## Background
Laboratories and pilot lines that process 300 mm silicon wafers in small lots move them by hand between tools, shelf and oven. They need an open 12-inch metal wafer cassette that stays with the lot through all of these steps. It is a premium product: accuracy and cleanliness matter more than cost.

## Goals
- Hold ten bare wafers flat, one above the other. Each is 300 mm across, 0.775 mm thick and 128 g, with its notch to the rear.
- Load at the front by robot blade or hand-held vacuum wand. Lead in a wafer that arrives up to 3 mm above or below the middle of its place.
- Touch a seated wafer only within 20 mm of its rim. Pushed sideways, it must keep at least 4 mm of support at each side.
- Keep seated wafers behind the cassette's front.
- Allow carrying by one gloved hand from above or two at the sides. Each grip needs a 90 x 35 mm opening and must take 200 N without permanent set.
- Weigh at most 7 kg empty.
- Let oven air reach every wafer, and drain and dry after washing.

## Constraints
- It stands on a flat stage, with nothing below its underside.
- Wafer undersides lie at 10 mm pitch within 0.1 mm, without accumulating error. The lowest is 33 mm above the stage, within 0.3 mm.
- The robot blade is up to 220 mm wide, reaches 250 mm behind the front and lifts a wafer 2 mm.
- The oven takes 500 mm width, 400 mm depth and 250 mm height, grips included.
- Use runs from 15 °C to bakes of several hours at 120 °C, in cleanroom air, with deionised water and isopropanol. Nothing may outgas.
- Any part must be replaceable with hand tools.
- A small precision-machining shop makes 300 a year. It has no budget for moulds or dies, and one fitter assembles.

---

## What the stage and the wafers fix

Ten wafers weigh 1.28 kg. With a 7 kg frame, the hand lifts 8.3 kg, or 81 N, so the 200 N grip load leaves a factor of about 2.5 for jerks. The wafers hardly load the frame. Accuracy, air and weight decide the design.

At 10 mm pitch, I divide each place into a 6 mm slot and a 4 mm rib. The slot leaves 6 - 0.775 = 5.2 mm of free height, enough for the 2 mm lift. The top slot ends 33 + 90 + 6 = 129 mm above the stage. A body 153 mm high leaves solid metal above it for joints and grips.

## Ten accurate shelves without a 300 mm deep slot

| Frame | At the brief's limits | Verdict |
|---|---|---|
| One milled block | 320 x 320 x 153 mm of aluminium is 44 kg of stock for a 6 kg frame; cutters must reach far inside | Loses |
| Welded stainless sheet | Welding distorts the slots, which then need milling to hold 0.1 mm; parts can't be replaced singly | Loses |
| Screwed frame, stainless walls | Two walls of 0.43 dm³ at 7.9 kg/dm³ weigh 6.8 kg before any plate is added | Loses |
| Screwed frame, aluminium | Slots are cut in open walls; about 6 kg | Chosen |

Two side walls, 250 x 141 x 20 mm, stand between 6 mm plates. All ten grooves of a wall are cut in one set-up and measured from its foot, so errors don't add up.

I choose 7075-T6 because it is much harder than 6061. It backs the coat on the ledges better and gives tougher threads for repeated strip-downs. The price is that it over-ages if kept at 120 °C for good.

## A slot that guides but never pinches

Rib tips are 280 mm apart and groove roots 306 mm. The blade has 30 mm clear on each side, and a centred wafer rests on ledges up to 10 mm wide. R2 roots leave the ledges flat over 302 mm.

From 20 to 120 °C the root span grows 306 x 23.5e-6 x 100 = 0.7 mm and the wafer about 0.1 mm, so the fit only loosens.

A plain 6 mm slot accepts a wafer 2.6 mm off centre, short of the 3 mm asked. I open the mouth to 8 mm, which accepts 3.6 mm, and narrow it again between 8 and 14 mm from the front. The ribs are bevelled 8 mm there as well.

## Keeping the rear edge off its neighbour

| Rear stop | Result |
|---|---|
| Full rear wall | Closes the air path from the mouth |
| Plain bars | The rim touches the side ribs over only 108 mm. Rocking in the slot, its rear edge can rise 5.2 x 204/108 = 9.9 mm; the wafer above is 9.2 mm away |
| Two toothed posts | Stop the rim, carry it and limit its rise: chosen |

The posts touch the rim 22 degrees either side of the centre line. Together they centre the wafer and leave the notch free. Teeth are 8 mm deep and begin about 285 mm from the front, beyond the blade's reach. A 0.8 mm lead-in lifts a sagging edge onto them; I estimate 0.3 mm of sag, to be tested. A seated wafer lies 4 mm behind the front.

## A gate for carrying

Only weight and friction hold a wafer against the posts, and wafers that slide out break into sharp splinters. A metal gate 12 mm wide therefore hangs across the middle of the mouth while the cassette is carried. It comes on from the front and its two hooks drop about 5 mm into slots in the plates, so nothing slides along the wafers' edges.

Behind the gate a wafer can move forward by 3.5 mm at most. It stays behind the front and keeps about 4 mm on the teeth. Before loading, the cassette is leaned back, so that a wafer resting against the gate slides to its posts. Then the gate is lifted 6 mm, taken off and hung in equal slots at the rear. It adds about 50 g.

## Air, water and the last kilogram

Each wall has two vents per slot, 6 mm high and 80 mm between end centres. The bottom plate has twenty-five 35 mm holes and the top plate twenty-one. Without these openings the frame would gain about 1.1 kg and pass the 7 kg limit. They also let air through and water out.

## Grips that fit round the slots

Three equal bows stand 57 mm high, with M6 screws 120 mm apart. A level side grip won't fit well: its 26 mm foot is wider than the 18 mm solid band above the grooves, and in the lower band it would hold the cassette below its centre of mass. Set upright, the same bow straddles the 96 mm groove stack and lands on both bands.

The top bow sits 124 mm from the front. I estimate the centre of mass at about 150 mm, so a cassette hanging from one hand tips mouth upward and the wafers lean on their stops.

If one leg of a side bow takes all 200 N, the section at the screw seat sees 200 x 31 / 370 mm³ = 17 MPa. For the top plate, 100 N at each foot, 90 mm inside the wall screws, gives 9,000 N·mm. Across the five middle holes and the two gate slots 131 mm of width remains, so the average stress is 9,000 / (131 x 6²/6) = 11 MPa.

## Joints that go back true

Twenty-four countersunk M4 screws hold the plates. Sixteen 3 mm dowels are pressed 5 mm into the plates and slip into 3.1 mm holes in walls and posts, so a replaced part returns within about 0.1 mm. Pressed into the blind hole of a wall, a worn dowel would have to be replaced together with the wall. From a plate, a pin punch drives it out through a 2.5 mm hole behind it. The press is light, 0.002 to 0.018 mm, and may let go at 120 °C, but the step round that hole keeps the dowel from dropping out. Each M4 screw has a 1.2 mm bore, through which its blind hole dries.

## Pieces and how they are made

| Piece | No. | Material | Process and what it asks |
|---|---|---|---|
| Bottom and top plates | 1 each | 7075-T6 | Milled from both sides, hard anodised; one thickness, through holes, those for dowels stepped |
| Side walls, a mirrored pair | 2 | 7075-T6 | Milled, polished, hard anodised; grooves open at both ends, 13 mm deep for a cutter up to 6 mm |
| Rear posts, a mirrored pair | 2 | 7075-T6 | Milled, hard anodised; straight groove roots |
| Handles | 3 | 6063-T6 | Extruded bar bent soft, aged, milled, anodised; one bend radius |
| Gate | 1 | 7075-T6 | Milled from 12 mm plate, hard anodised; one flat profile, inner corners relieved for a 3 mm cutter |
| M4 x 12 vented screws | 24 | Stainless 304 | Bought |
| Dowels 3 x 10 | 16 | Stainless | Bought |
| M6 screws, 25 and 35 long | 2 + 4 | Stainless | Bought |

At 300 a year, milling needs only simple fixtures. Threads and dowel holes are plugged during hard anodising.

## Assembly from the bottom plate up

1. Press eight dowels into each plate.
2. Stand walls and posts on the bottom plate's dowels and lay on the top plate.
3. Start the upper screws, turn the frame over, start the lower ones and tighten crosswise, dry.
4. Screw on the handles from outside and hang the gate at the rear.
5. Measure the ledge heights, try a dummy wafer in each slot, then wash and dry.

## Check against the brief

| Target | Verdict |
|---|---|
| Ten wafers, flat | Ten slots, with ledges and teeth drawn level and held to 0.05 mm; the estimated 0.3 mm of sag is to be tested |
| Lead-in for 3 mm error | Met: 3.6 mm |
| Contact within 20 mm of rim | Met: about 14 mm with the wafer pushed aside |
| 4 mm support at each side | Met: about 6 mm, and about 5.5 mm at 120 °C |
| Wafers behind the front | Met: 4 mm when centred, about 2 mm when pushed aside along a post |
| Grip opening 90 x 35 mm | Met: 104 x 43 mm, with rounded corners |
| 200 N per grip | Low calculated stress; to be tested for set |
| 7 kg empty | Met: about 6 kg |
| Air to every wafer | Openings at every slot; oven evenness to be tested |
| Draining and drying | To be tested, chiefly at the threads and in the dowel holes of walls and posts |
| Nothing below the underside | Met: heads sit 0.2 mm inside |
| Pitch within 0.1 mm | Ledges are held to 0.05 mm from the foot; to be measured on each frame |
| First wafer at 33 ± 0.3 mm | Not shown: wall 0.05, plate 0.05 and coat 0.08 add up to 0.18 mm, but the plate's drawn flatness of 0.3 mm could make it 0.48 mm. The bottom plate must be held flat within the 0.12 mm left, and measured |
| Blade 220 mm wide, 250 mm reach, 2 mm lift | Met: 280 mm, about 285 mm and 5.2 mm. A hand-held wand finds 9.2 mm between wafers; its thickness is to be asked |
| Oven 500 x 400 x 250 mm | Met: 434 x 328 x 210 mm with the gate |
| 15 to 120 °C, water and isopropanol | Fits stay free; coat life to be tested |
| No outgassing | No plastic, paint, glue or grease; to be tested |
| Parts replaceable by hand | Met with hexagon keys and, for the dowels, a hammer and a 2.4 mm pin punch |
| 300 a year, no moulds or dies, one fitter | Not shown: the handles' 26 x 14 mm round-edged bar must be found as a stock section or milled from plain bar, and the fitter's time worked out for about six cassettes a week |
| Premium cost level | Not costed |

These weak spots stay open:

- Passing the front vent, a wafer pushed hard sideways can shift about 9.4 mm. That leaves 0.6 mm on the other ledge, and none when hot, so the wafer can drop. The front vents must be split into shorter ones before release. Until then, wafers must be carried in, not slid along one wall.
- With the gate off the mouth, only weight and friction hold wafers in, so the cassette must not be carried or tipped mouth downward then. The gate has to be hung before each carry and taken off before each loading. It hangs by its own weight, so a cassette turned further than flat on its mouth can lose it and the wafers. It needs a catch, which isn't in the model yet. Its hold in a tip is to be tested.
- The gate's upper hook rubs in a slot right above the front edge of the top wafer, and particles worn off there can fall on it. How many it sheds is to be tested; if they reach the wafer, the plates must be made longer at the front, so that the hook rubs beyond the wafer's edge.
- The upright side bows load the hand along the bar, which is less comfortable than a level grip. The buyer's handlers have yet to try it.
- Acids and alkalis attack the coat. The brief names only deionised water and isopropanol, so washing must keep to these.

design.py (build123d, millimetres) builds the pieces and their assembly, and ends with product, the parts list, where each made piece names the folder of its shop programs. Its other words: bodies: what moves as one, the first standing still; joins: how the copies of a body hold; joints: a tree, each at 0 in the pose drawn; loose: taken away before the rest moves; stops: copies that meet at the end of a range; order: each copy with the way it comes from, and how far; show: about six seconds of the product at work; prop: only held or worked on; carries: the load of its use; yearly: how many are made in a year; spec: the ratings, loads, sizes and flows of such a product; tolerances: datums, sizes and fits that matter, by piece.

FILE: design.py
"""Aluminium cassette for ten 300 mm wafers. The mouth is at x = 0 and faces -x."""
from build123d import *


WIDTH, DEPTH, HEIGHT = 320, 320, 153
EASE = 0.5          # chamfer on plates, vents, the gate and the posts' rear edges
CORNER = 1          # chamfer down the two front corners

# Wafer: SEMI M1, 300 mm, with its 90 degree notch
WAFER_D, WAFER_T = 300, 0.775
NOTCH = 1           # turned to the rear
WAFER_X = 154       # its axis, when it lies against the posts

# Wafer slots: 300 mm shelves at the SEMI pitch of 10
SLOTS, PITCH, SLOT_H = 10, 10, 6
FIRST_LEDGE = 33
TIP_SPAN, ROOT_SPAN = 280, 306
WAFER_SLOT = 8
WAFER_Z = FIRST_LEDGE + (WAFER_SLOT - 1) * PITCH

# Plates
PLATE_T = 6
REAR_CUT, SHOULDER_R, REAR_R = 60, 40, 10
HOLE_D, HOLE_PITCH, HOLE_ROWS, HOLES_X = 35, 52, 5, 150

# Side walls
WALL_L = 250
WALL_T = (WIDTH - TIP_SPAN) / 2
WALL_H = HEIGHT - 2 * PLATE_T
GROOVE_DEPTH = (ROOT_SPAN - TIP_SPAN) / 2
ROOT_R = 2              # the rounded roots leave the ledges flat over 302, and centre the wafer
BEVEL, MOUTH = 8, 1     # lead-ins: across the ribs, and round each groove
RAMP = 6                # behind the bevel the mouth narrows to the groove over this length
MOUTH_H, RUN_OUT = SLOT_H + 2 * MOUTH, 3
FLANK = [(-RUN_OUT, MOUTH_H / 2), (BEVEL, MOUTH_H / 2), (BEVEL + RAMP, SLOT_H / 2), (WALL_L + RUN_OUT, SLOT_H / 2)]
WALL_R = 3
VENT_L, VENT_XS = 80, (60, 180)
SCALLOP_D, SCALLOP = 5, 0.8         # blunts the inner edge of each vent end, which the rim passes
SCALLOP_XS = [x + end * ((VENT_L + SLOT_H - SCALLOP_D) / 2 + SCALLOP) for x in VENT_XS for end in (-1, 1)]
SLOT_ZS = [FIRST_LEDGE - PLATE_T + SLOT_H / 2 + i * PITCH for i in range(SLOTS)]

# Rear posts: a back, and a toothed arm that leans in at 45 degrees
POST_SPAN, POST_W, POST_BACK, POST_ARM = 150, 20, 17, 25
POST_R = 3
KNEE_R = 12         # hollow behind the arm
TOOTH = 8
TOOTH_LEAD = 0.8    # chamfer that lifts a wafer's sagging rear edge onto the tooth, its size
STOP_ANGLE = 22     # the roots are tangent to the wafer this far off the centre line
STOP = Pos(WAFER_X - DEPTH, POST_SPAN / 2) * Rot(Z=-STOP_ANGLE) * Pos(WAFER_D / 2, 0)

# Handles
HANDLE_L, HANDLE_H = 132, 57
BAR_W, BAR_T = 26, 14
BEND_R = 25
LEG_SPAN, BOW_H = HANDLE_L - BAR_T, HANDLE_H - BAR_T / 2
HANDLE_SCREWS = 120
SEAT_D, SEAT_H = 13, 19     # counterbore, and its floor above the foot
SEAT_GAP = 10
TOP_HANDLE_X = HOLES_X - HOLE_PITCH / 2
SIDE_HANDLE_X, SIDE_HANDLE_Z = sum(VENT_XS) / 2, 79
FEET = (-HANDLE_SCREWS / 2, HANDLE_SCREWS / 2)
WALL_FEET = [(SIDE_HANDLE_X, SIDE_HANDLE_Z - PLATE_T + foot) for foot in FEET]

# Gate: hangs across the mouth while the cassette is carried, and at the rear for loading
GATE_W, GATE_T, GATE_GAP = 12, 8, 0.5
GATE_NOSE, NOSE_END, NOSE_TOP = 1, 130, 135     # reaches in between the plates, to keep the wafers behind the front
HOOK_X, HOOK_T, HOOK_H, HOOK_PLAY = 12, 6, 5, 1
RELIEF_D = 3        # clears the inner corners for the cutter
GATE_LIFT = 6

# Handle screws: ISO 4762 M6, tightened to 4 Nm, which the seats bear when hot
M6, M6_CORE, M6_CLEAR = 6, 5, 6.6
CAP_D, CAP_H, CAP_KEY, CAP_SOCKET = 10, 6, 5, 3.3
TOP_SCREW_L, SIDE_SCREW_L = 25, 35

# Frame screws: vented ISO 10642 M4, four in each wall edge and two in each post end
M4, M4_CORE, M4_CLEAR, FRAME_SCREW_L = 4, 3.3, 4.5, 12
HEAD_D, HEAD_KEY, HEAD_SOCKET = 8.96, 2.5, 1.8
SCREW_VENT = 1.2    # the blind holes dry through this bore, to the outside
SINK_D = 9.4
SUNK = (SINK_D - HEAD_D) / 2
THREAD_DEPTH, CORE_DEPTH = 7.5, 9.5
WALL_SCREWS = [(x, WALL_T / 2) for x in (20, 90, 160, 230)]
POST_SCREWS = [(-10, 11), (-24, 17)]

# Dowels: ISO 2338 m6, two in each joint, half pressed into the plate and a slip fit in the wall or post
DOWEL_D, DOWEL_L, DOWEL_END = 3, 10, 0.3
DOWEL_PILOT, DOWEL_PRESS, DOWEL_SLIP = 2.8, 2.99, 3.1
KNOCK_OUT = 2.5     # a punch drives a worn dowel out through this hole, which is too small for the dowel itself
REAM_DEPTH, PILOT_DEPTH = 6, 7
WALL_DOWELS = [(x, WALL_T / 2) for x in (55, 195)]
POST_DOWELS = [(-4.5, 4.5), (-29, 23)]

FRAME_SCREWS, FRAME_DOWELS = (
    [(x0 + x, side * (y0 - y)) for x0, y0, places in ((0, WIDTH / 2, in_wall), (DEPTH, POST_SPAN / 2, in_post))
     for side in (-1, 1) for x, y in places]
    for in_wall, in_post in ((WALL_SCREWS, POST_SCREWS), (WALL_DOWELS, POST_DOWELS)))

BOTTOM_HOLES = [(HOLES_X + at.position.X, at.position.Y)
                for at in GridLocations(HOLE_PITCH, HOLE_PITCH, HOLE_ROWS, HOLE_ROWS)]
# The top plate stays solid round the handle's feet
TOP_HOLES = [(x, y) for x, y in BOTTOM_HOLES if abs(x - TOP_HANDLE_X) > HOLE_PITCH or abs(y) != HOLE_PITCH]


def plate_outline():
    with BuildSketch() as outline:
        Rectangle(DEPTH, WIDTH, align=(Align.MIN, Align.CENTER))
        chamfer(outline.vertices().group_by(Axis.X)[-1], REAR_CUT)
        fillet(outline.vertices().group_by(Axis.X)[1], SHOULDER_R)
        fillet(outline.vertices().group_by(Axis.X)[-1], REAR_R)
        chamfer(outline.vertices().group_by(Axis.X)[0], CORNER)
    return outline.sketch


def plate(holes):
    """A perforated plate, outer face up. Origin: middle of the front edge."""
    with BuildPart() as part:
        extrude(plate_outline(), PLATE_T)
        with Locations(*holes):
            Hole(HOLE_D / 2)
        # Slots for the gate's hooks, at the mouth and at the rear
        with BuildSketch():
            with Locations((HOOK_X, 0), (DEPTH - HOOK_X, 0)):
                SlotOverall(GATE_W + HOOK_T + 2 * HOOK_PLAY, HOOK_T + HOOK_PLAY, rotation=90)
        extrude(amount=PLATE_T, mode=Mode.SUBTRACT)
        chamfer(part.faces().filter_by(Axis.Z).edges(), EASE)
        with Locations(Plane.XY.offset(PLATE_T)), Locations(*FRAME_SCREWS):
            CounterSinkHole(M4_CLEAR / 2, SINK_D / 2, counter_sink_angle=90)
        with Locations(*FRAME_DOWELS):
            Hole(KNOCK_OUT / 2)
            Cylinder(DOWEL_PRESS / 2, DOWEL_L / 2, align=(Align.CENTER, Align.CENTER, Align.MIN), mode=Mode.SUBTRACT)
    return part.part


def make_bottom_plate():
    return plate(BOTTOM_HOLES)


def make_top_plate():
    with BuildPart() as part:
        add(plate(TOP_HOLES))
        with Locations(*[(TOP_HANDLE_X, y) for y in FEET]):
            Hole(M6 / 2)
    return part.part


def end_holes(screws, dowels):
    """The blind M4 threads and dowel seats in both ends of a wall or a post."""
    with BuildPart() as holes:
        for z, align in ((0, Align.MIN), (WALL_H, Align.MAX)):
            inward = (Align.CENTER, Align.CENTER, align)
            with Locations(*[(x, y, z) for x, y in screws]):
                Cylinder(M4 / 2, THREAD_DEPTH, align=inward)
                Cylinder(M4_CORE / 2, CORE_DEPTH, align=inward)
            with Locations(*[(x, y, z) for x, y in dowels]):
                Cylinder(DOWEL_SLIP / 2, REAM_DEPTH, align=inward)
                Cylinder(DOWEL_PILOT / 2, PILOT_DEPTH, align=inward)
    return holes.part


def groove():
    """The room of one wall groove, open at both ends and flared at the mouth. Origin: front end of its root."""
    start, end = -RUN_OUT, WALL_L + RUN_OUT
    with BuildPart() as room:
        with BuildSketch(Plane.XZ):
            Polygon(*[(x, -z) for x, z in FLANK], *FLANK[::-1], align=None)
        extrude(amount=GROOVE_DEPTH, both=True)
        with BuildSketch():
            Polygon((start, start - MOUTH), (MOUTH, 0), (end, 0), (end, GROOVE_DEPTH), (start, GROOVE_DEPTH), align=None)
        extrude(amount=PITCH, both=True, mode=Mode.INTERSECT)
        root = room.edges().filter_by_position(Axis.Y, -WALL_T, MOUTH)
        fillet(root - root.filter_by(Plane.YZ), ROOT_R)
    return room.part


def scallop():
    with BuildPart() as room:
        Cylinder(SCALLOP_D / 2, SLOT_H, rotation=(-90, 0, 0), align=(Align.CENTER, Align.CENTER, Align.MIN))
        fillet(room.edges().sort_by(Axis.Y)[0], ROOT_R)
    return room.part


def make_right_wall():
    """Origin: lower front corner of the outer face. The ribs point to +y."""
    root = WALL_T - GROOVE_DEPTH
    with BuildPart() as wall:
        with BuildSketch() as section:
            Rectangle(WALL_L, WALL_T, align=Align.MIN)
            chamfer(section.vertices().sort_by_distance((0, WALL_T))[0], BEVEL)
            chamfer(section.vertices().sort_by_distance((0, 0))[0], CORNER)
            fillet(section.vertices().sort_by_distance((WALL_L, 0))[0], WALL_R)
        extrude(amount=WALL_H)
        with Locations(*[(0, root, z) for z in SLOT_ZS]):
            add(groove(), mode=Mode.SUBTRACT)
        # Two banks of vents through the groove roots
        with BuildSketch(Plane.XZ):
            with Locations(*[(x, z) for x in VENT_XS for z in SLOT_ZS]):
                SlotCenterToCenter(VENT_L, SLOT_H)
        extrude(amount=-WALL_T, mode=Mode.SUBTRACT)
        chamfer(wall.faces().sort_by(Axis.Y)[0].inner_wires().edges(), EASE)
        with Locations(*[(x, root - SCALLOP, z) for x in SCALLOP_XS for z in SLOT_ZS]):
            add(scallop(), mode=Mode.SUBTRACT)
        # Holes for the handle and the plates
        with Locations(Plane.XZ), Locations(*WALL_FEET):
            Hole(M6 / 2)
        add(end_holes(WALL_SCREWS, WALL_DOWELS), mode=Mode.SUBTRACT)
    return wall.part


def make_left_wall():
    return mirror(make_right_wall(), Plane.XZ)


def post_section():
    nose = -POST_BACK - POST_ARM
    with BuildSketch() as section:
        Polygon((0, 0), (0, POST_W), (-POST_BACK, POST_W), (nose, POST_W + POST_ARM),
                (nose, POST_ARM), (-POST_BACK, 0), align=None)
        with Locations(STOP * Pos(-TOOTH, 0)):
            Rectangle(POST_ARM, POST_SPAN, align=(Align.MAX, Align.CENTER), mode=Mode.SUBTRACT)
        corners = section.vertices()
        fillet([*corners.sort_by(Axis.X)[:2], corners.sort_by_distance((-POST_BACK, 0))[0]], POST_R)
        fillet(section.vertices().sort_by_distance((-POST_BACK, POST_W))[0], KNEE_R)
        chamfer(section.vertices().group_by(Axis.X)[-1], EASE)
    return section.sketch


def make_right_post():
    """Carries and stops the wafers' rear edge. Origin: foot of the rear outer corner."""
    with BuildPart() as post:
        extrude(post_section(), WALL_H)
        with Locations(*[STOP * Pos(Z=z) for z in SLOT_ZS]):
            Box(POST_ARM, POST_SPAN, SLOT_H, align=(Align.MAX, Align.CENTER, Align.CENTER), mode=Mode.SUBTRACT)
        with BuildSketch(Plane(STOP * Plane.YZ.offset(-TOOTH).location)):
            with Locations(*[(0, z) for z in SLOT_ZS]):
                Rectangle(POST_SPAN, SLOT_H + 2 * TOOTH_LEAD)
        extrude(amount=TOOTH_LEAD, taper=45, mode=Mode.SUBTRACT)
        add(end_holes(POST_SCREWS, POST_DOWELS), mode=Mode.SUBTRACT)
    return post.part


def make_left_post():
    return mirror(make_right_post(), Plane.XZ)


def make_handle():
    """Origin: midway between the feet."""
    leg = LEG_SPAN / 2
    with BuildPart() as handle:
        with BuildLine(Plane.YZ):
            FilletPolyline((-leg, 0), (-leg, BOW_H), (leg, BOW_H), (leg, 0), radius=BEND_R)
        with BuildSketch(), Locations((0, -leg)):
            SlotOverall(BAR_W, BAR_T)
        sweep()
        with Locations(*[(0, y, HANDLE_H) for y in FEET]):
            CounterBoreHole(M6_CLEAR / 2, SEAT_D / 2, HANDLE_H - SEAT_H)
        with BuildSketch(Plane.XY.offset(SEAT_H)), PolarLocations(HANDLE_SCREWS / 2, 2, start_angle=90):
            Rectangle(BAR_T, SEAT_GAP, align=(Align.MIN, Align.CENTER))
        extrude(amount=HANDLE_H, mode=Mode.SUBTRACT)
    return handle.part


def make_gate():
    """Origin: on the stage, below the middle of the plates' edge. The hooks lie to +x."""
    near, far = HOOK_X - HOOK_T / 2, HOOK_X + HOOK_T / 2
    low = PLATE_T + GATE_GAP        # the gate rests on the top plate only
    with BuildPart() as gate:
        with BuildSketch(Plane.XZ.offset(-GATE_W / 2)):
            Polygon((-GATE_T, low), (near, low), (near, low - HOOK_H), (far, low - HOOK_H), (far, low + GATE_T),
                    (GATE_NOSE, low + GATE_T), (GATE_NOSE, NOSE_END), (-GATE_GAP, NOSE_TOP), (-GATE_GAP, HEIGHT),
                    (near, HEIGHT), (near, HEIGHT - HOOK_H), (far, HEIGHT - HOOK_H), (far, HEIGHT + GATE_T),
                    (-GATE_T, HEIGHT + GATE_T), align=None)
        extrude(amount=GATE_W)
        chamfer(gate.faces().filter_by(Axis.Y).edges(), EASE)
        with Locations(Plane.XZ), Locations((near, low), (GATE_NOSE, low + GATE_T), (-GATE_GAP, HEIGHT), (near, HEIGHT)):
            Hole(RELIEF_D / 2)
    return gate.part


def make_frame_screw():
    top = (Align.CENTER, Align.CENTER, Align.MAX)
    with BuildPart() as screw:
        Cylinder(M4 / 2, FRAME_SCREW_L, align=top)
        Cone(M4 / 2, HEAD_D / 2, (HEAD_D - M4) / 2, align=top)
        with BuildSketch():
            RegularPolygon(HEAD_KEY / 2, 6, major_radius=False)
        extrude(amount=-HEAD_SOCKET, mode=Mode.SUBTRACT)
        Hole(SCREW_VENT / 2)
    return screw.part


def make_dowel():
    with BuildPart() as dowel:
        Cylinder(DOWEL_D / 2, DOWEL_L, align=(Align.CENTER, Align.CENTER, Align.MIN))
        chamfer(dowel.edges().filter_by(GeomType.CIRCLE), DOWEL_END)
    return dowel.part


def make_handle_screw(length):
    with BuildPart() as screw:
        Cylinder(CAP_D / 2, CAP_H, align=(Align.CENTER, Align.CENTER, Align.MIN))
        chamfer(screw.edges().sort_by(Axis.Z)[-1], EASE)
        Cylinder(M6 / 2, length, align=(Align.CENTER, Align.CENTER, Align.MAX))
        with BuildSketch(Plane.XY.offset(CAP_H)):
            RegularPolygon(CAP_KEY / 2, 6, major_radius=False)
        extrude(amount=-CAP_SOCKET, mode=Mode.SUBTRACT)
    return screw.part


def make_wafer():
    with BuildPart() as wafer:
        with BuildSketch():
            Circle(WAFER_D / 2)
            with Locations((WAFER_D / 2 - NOTCH, 0)):
                Rectangle(2 * NOTCH, 2 * NOTCH, rotation=-45, align=Align.MIN, mode=Mode.SUBTRACT)
        extrude(amount=WAFER_T)
    return wafer.part


if __name__ == "__main__":
    handle, frame_screw, dowel = make_handle(), make_frame_screw(), make_dowel()
    top_screw, side_screw = make_handle_screw(TOP_SCREW_L), make_handle_screw(SIDE_SCREW_L)
    on_top = Location((TOP_HANDLE_X, 0, HEIGHT))
    on_sides = [Location((SIDE_HANDLE_X, side * WIDTH / 2, SIDE_HANDLE_Z), (-90 * side, 0, 0)) for side in (-1, 1)]
    assembly = Compound(children=[
        Location((0, 0, PLATE_T), (180, 0, 0)) * make_bottom_plate(),  # Bottom plate-1
        Location((0, -WIDTH / 2, PLATE_T)) * make_right_wall(),  # Right wall-1
        Location((0, WIDTH / 2, PLATE_T)) * make_left_wall(),  # Left wall-1
        Location((DEPTH, -POST_SPAN / 2, PLATE_T)) * make_right_post(),  # Right post-1
        Location((DEPTH, POST_SPAN / 2, PLATE_T)) * make_left_post(),  # Left post-1
        Location((0, 0, HEIGHT - PLATE_T)) * make_top_plate(),  # Top plate-1
        *[Location((x, y, z - DOWEL_L / 2)) * dowel for x, y in FRAME_DOWELS for z in (PLATE_T, HEIGHT - PLATE_T)],  # Dowel
        *[Location((x, y, SUNK), (180, 0, 0)) * frame_screw for x, y in FRAME_SCREWS],  # Frame screw
        *[Location((x, y, HEIGHT - SUNK)) * frame_screw for x, y in FRAME_SCREWS],  # Frame screw
        *[place * handle for place in (on_top, *on_sides)],  # Handle
        *[on_top * Pos(0, y, SEAT_H) * top_screw for y in FEET],  # Top handle screw
        *[place * Pos(0, y, SEAT_H) * side_screw for place in on_sides for y in FEET],  # Side handle screw
        Location((DEPTH, 0, 0), (0, 0, 180)) * make_gate(),  # Gate-1
        Location((WAFER_X, 0, WAFER_Z)) * make_wafer(),  # Wafer-1
    ])

FRAME = {"material": "aluminium 7075-T6", "finish": "#b8b19f hard anodised aluminium"}
UPRIGHTS = ("Right wall", "Left wall", "Right post", "Left post")
DOWELS_OF = {piece: [f"Dowel-{2 * i + n}" for i in range(len(FRAME_DOWELS))]
             for n, piece in ((1, "Bottom plate"), (2, "Top plate"))}
FRAME_SCREW_COPIES = [f"Frame screw-{n + 1}" for n in range(2 * len(FRAME_SCREWS))]
WAFER_TRAVEL = WAFER_X + WAFER_D / 2
ON_LEDGE = {"wall": Vector(SIDE_HANDLE_X, WALL_T - GROOVE_DEPTH / 2), "post": (STOP * Pos(-TOOTH / 2, 0)).position}


def hole_limits(screws, dowels, levels, hand=1):
    return [{"at": [x, hand * y, z], **limits} for z in levels
            for places, limits in ((screws, {"position": 0.1}), (dowels, {"size": "H7", "position": 0.05}))
            for x, y in places]


def upright_limits(ledge, screws, dowels, hand):
    """The ledges are held from the face that stands on the bottom plate, before the coat, which lifts all alike."""
    return {"general": "ISO 2768-fH", "datums": [[ledge.X, hand * ledge.Y, 0], [ledge.X / 3, 0, PITCH]],
            "features": [*({"at": [ledge.X, hand * ledge.Y, z - SLOT_H / 2], "place": 0.05, "ra": 0.8} for z in SLOT_ZS),
                         *hole_limits(screws, dowels, (DOWEL_D, WALL_H - DOWEL_D), hand)]}


# Class H keeps a plate flat within 0.3; its thickness is held from the outer face
PLATE_LIMITS = {"general": "ISO 2768-fH", "datums": [[PITCH, 0, PLATE_T], [0, 0, PLATE_T / 2]],
                "features": [{"at": [PITCH, 0, 0], "place": 0.05}, *hole_limits(FRAME_SCREWS, FRAME_DOWELS, [PLATE_T / 4])]}

product = {
    "name": "300 mm metal wafer cassette, 10 slots",
    "yearly": 300,
    "pieces": {
        "Bottom plate": {"folder": "bottom_plate", **FRAME},
        "Top plate": {"folder": "top_plate", **FRAME},
        "Right wall": {"folder": "right_wall", **FRAME},
        "Left wall": {"folder": "left_wall", **FRAME},
        "Right post": {"folder": "right_post", **FRAME},
        "Left post": {"folder": "left_post", **FRAME},
        "Handle": {"folder": "handle", "material": "aluminium 6063-T6", "finish": "#d9dae2 anodised aluminium"},
        "Gate": {"folder": "gate", **FRAME},
        "Frame screw": {"bought": f"vented countersunk socket screw M4x{FRAME_SCREW_L}", "material": "stainless steel 304",
                        "finish": "stainless steel",
                        "threads": [{"male": True, "d": M4, "pitch": 0.7,
                                     "from": [0, 0, (M4 - HEAD_D) / 2], "to": [0, 0, -FRAME_SCREW_L]}]},
        "Dowel": {"bought": f"ISO2338 {DOWEL_D}x{DOWEL_L}", "finish": "stainless steel"},
        "Top handle screw": {"bought": f"ISO4762 M6x{TOP_SCREW_L}", "finish": "stainless steel"},
        "Side handle screw": {"bought": f"ISO4762 M6x{SIDE_SCREW_L}", "finish": "stainless steel"},
        "Wafer": {"bought": "silicon wafer 300 x 0.775", "material": "silicon", "finish": "#77767e polished silicon",
                  "grams": 128, "prop": True},
    },
    "bodies": {"frame": [], "wafer": ["Wafer-1"], "gate": ["Gate-1"]},
    "joins": [[dowel, f"{piece}-1", "press"] for piece, dowels in DOWELS_OF.items() for dowel in dowels],
    "joints": [{"name": "unload", "type": "slide", "on": "frame", "moves": "wafer",
                "at": [WAFER_X, 0, WAFER_Z], "axis": [-1, 0, 0],
                "range": [0, WAFER_TRAVEL], "loose": True},
               {"name": "lift gate", "type": "slide", "on": "frame", "moves": "gate",
                "at": [DEPTH, 0, HEIGHT], "axis": [0, 0, 1],
                "range": [0, GATE_LIFT], "loose": True}],
    "stops": [{"joint": "unload", "at": 0, "between": ["Wafer-1", "Right post-1"]},      # both posts stop it
              {"joint": "lift gate", "at": 0, "between": ["Gate-1", "Top plate-1"]}],
    # The dowels square the frame; it is turned over for the lower screws
    "order": [
        {"group": "Top plate", "steps": [{"put": ["Top plate-1"]},
                                         {"put": DOWELS_OF["Top plate"], "from": [0, 0, -1], "travel": DOWEL_L}]},
        {"put": ["Bottom plate-1"]},
        {"put": DOWELS_OF["Bottom plate"], "from": [0, 0, 1], "travel": DOWEL_L},
        *[{"put": [f"{piece}-1"], "from": [0, 0, 1], "travel": 30} for piece in UPRIGHTS],
        {"put": ["@Top plate"], "from": [0, 0, 1], "travel": 30},
        {"put": FRAME_SCREW_COPIES[len(FRAME_SCREWS):], "from": [0, 0, 1], "travel": 20},
        {"put": FRAME_SCREW_COPIES[:len(FRAME_SCREWS)], "from": [0, 0, -1], "travel": 20},
        {"put": ["Handle-1"], "from": [0, 0, 1], "travel": 30},
        {"put": ["Top handle screw-1", "Top handle screw-2"], "from": [0, 0, 1], "travel": 70},
        {"put": ["Handle-2"], "from": [0, -1, 0], "travel": 30},
        {"put": ["Side handle screw-1", "Side handle screw-2"], "from": [0, -1, 0], "travel": 80},
        {"put": ["Handle-3"], "from": [0, 1, 0], "travel": 30},
        {"put": ["Side handle screw-3", "Side handle screw-4"], "from": [0, 1, 0], "travel": 80},
        {"put": ["Gate-1"], "from": [0, 0, 1], "travel": GATE_LIFT},      # brought over the edge first, then lowered
        {"put": ["Wafer-1"], "from": [-1, 0, 0], "travel": DEPTH},
    ],
    "show": [{"move": {"unload": WAFER_X}, "seconds": 3}, {"move": {"unload": 0}, "seconds": 3},
             {"move": {"lift gate": GATE_LIFT}, "seconds": 1}, {"move": {"lift gate": 0}, "seconds": 1}],
    "carries": [{"on": ["Right wall-1", "Left wall-1"], "newtons": 13}],      # ten wafers; the posts take a little of it
    "tolerances": {"Bottom plate": PLATE_LIMITS, "Top plate": PLATE_LIMITS,
                   **{f"{side} {kind}": upright_limits(ON_LEDGE[kind], screws, dowels, hand)
                      for kind, screws, dowels in (("wall", WALL_SCREWS, WALL_DOWELS), ("post", POST_SCREWS, POST_DOWELS))
                      for side, hand in (("Right", 1), ("Left", -1))}},
    "spec": {
        "size": [DEPTH + GATE_T, WIDTH + 2 * HANDLE_H, HEIGHT + HANDLE_H],
        "grams": 6000,
        "wafer": WAFER_D,
        "range_c": [15, 120],
        "celsius": [15, 120],
        "wetted": ["Bottom plate-1", "Top plate-1", "Right wall-1", "Left wall-1", "Right post-1", "Left post-1",
                   "Handle-1", "Handle-2", "Handle-3", "Gate-1"],      # it is washed whole, with its screws
        "meets": ["deionised water", "isopropanol"],
        "mates": [["Right wall-1", "wafer slots 300"]],
        "loads": [{"on": f"Handle-{n}", "newtons": 200, "way": [0, 0, 1]} for n in (1, 2, 3)],
    },
}
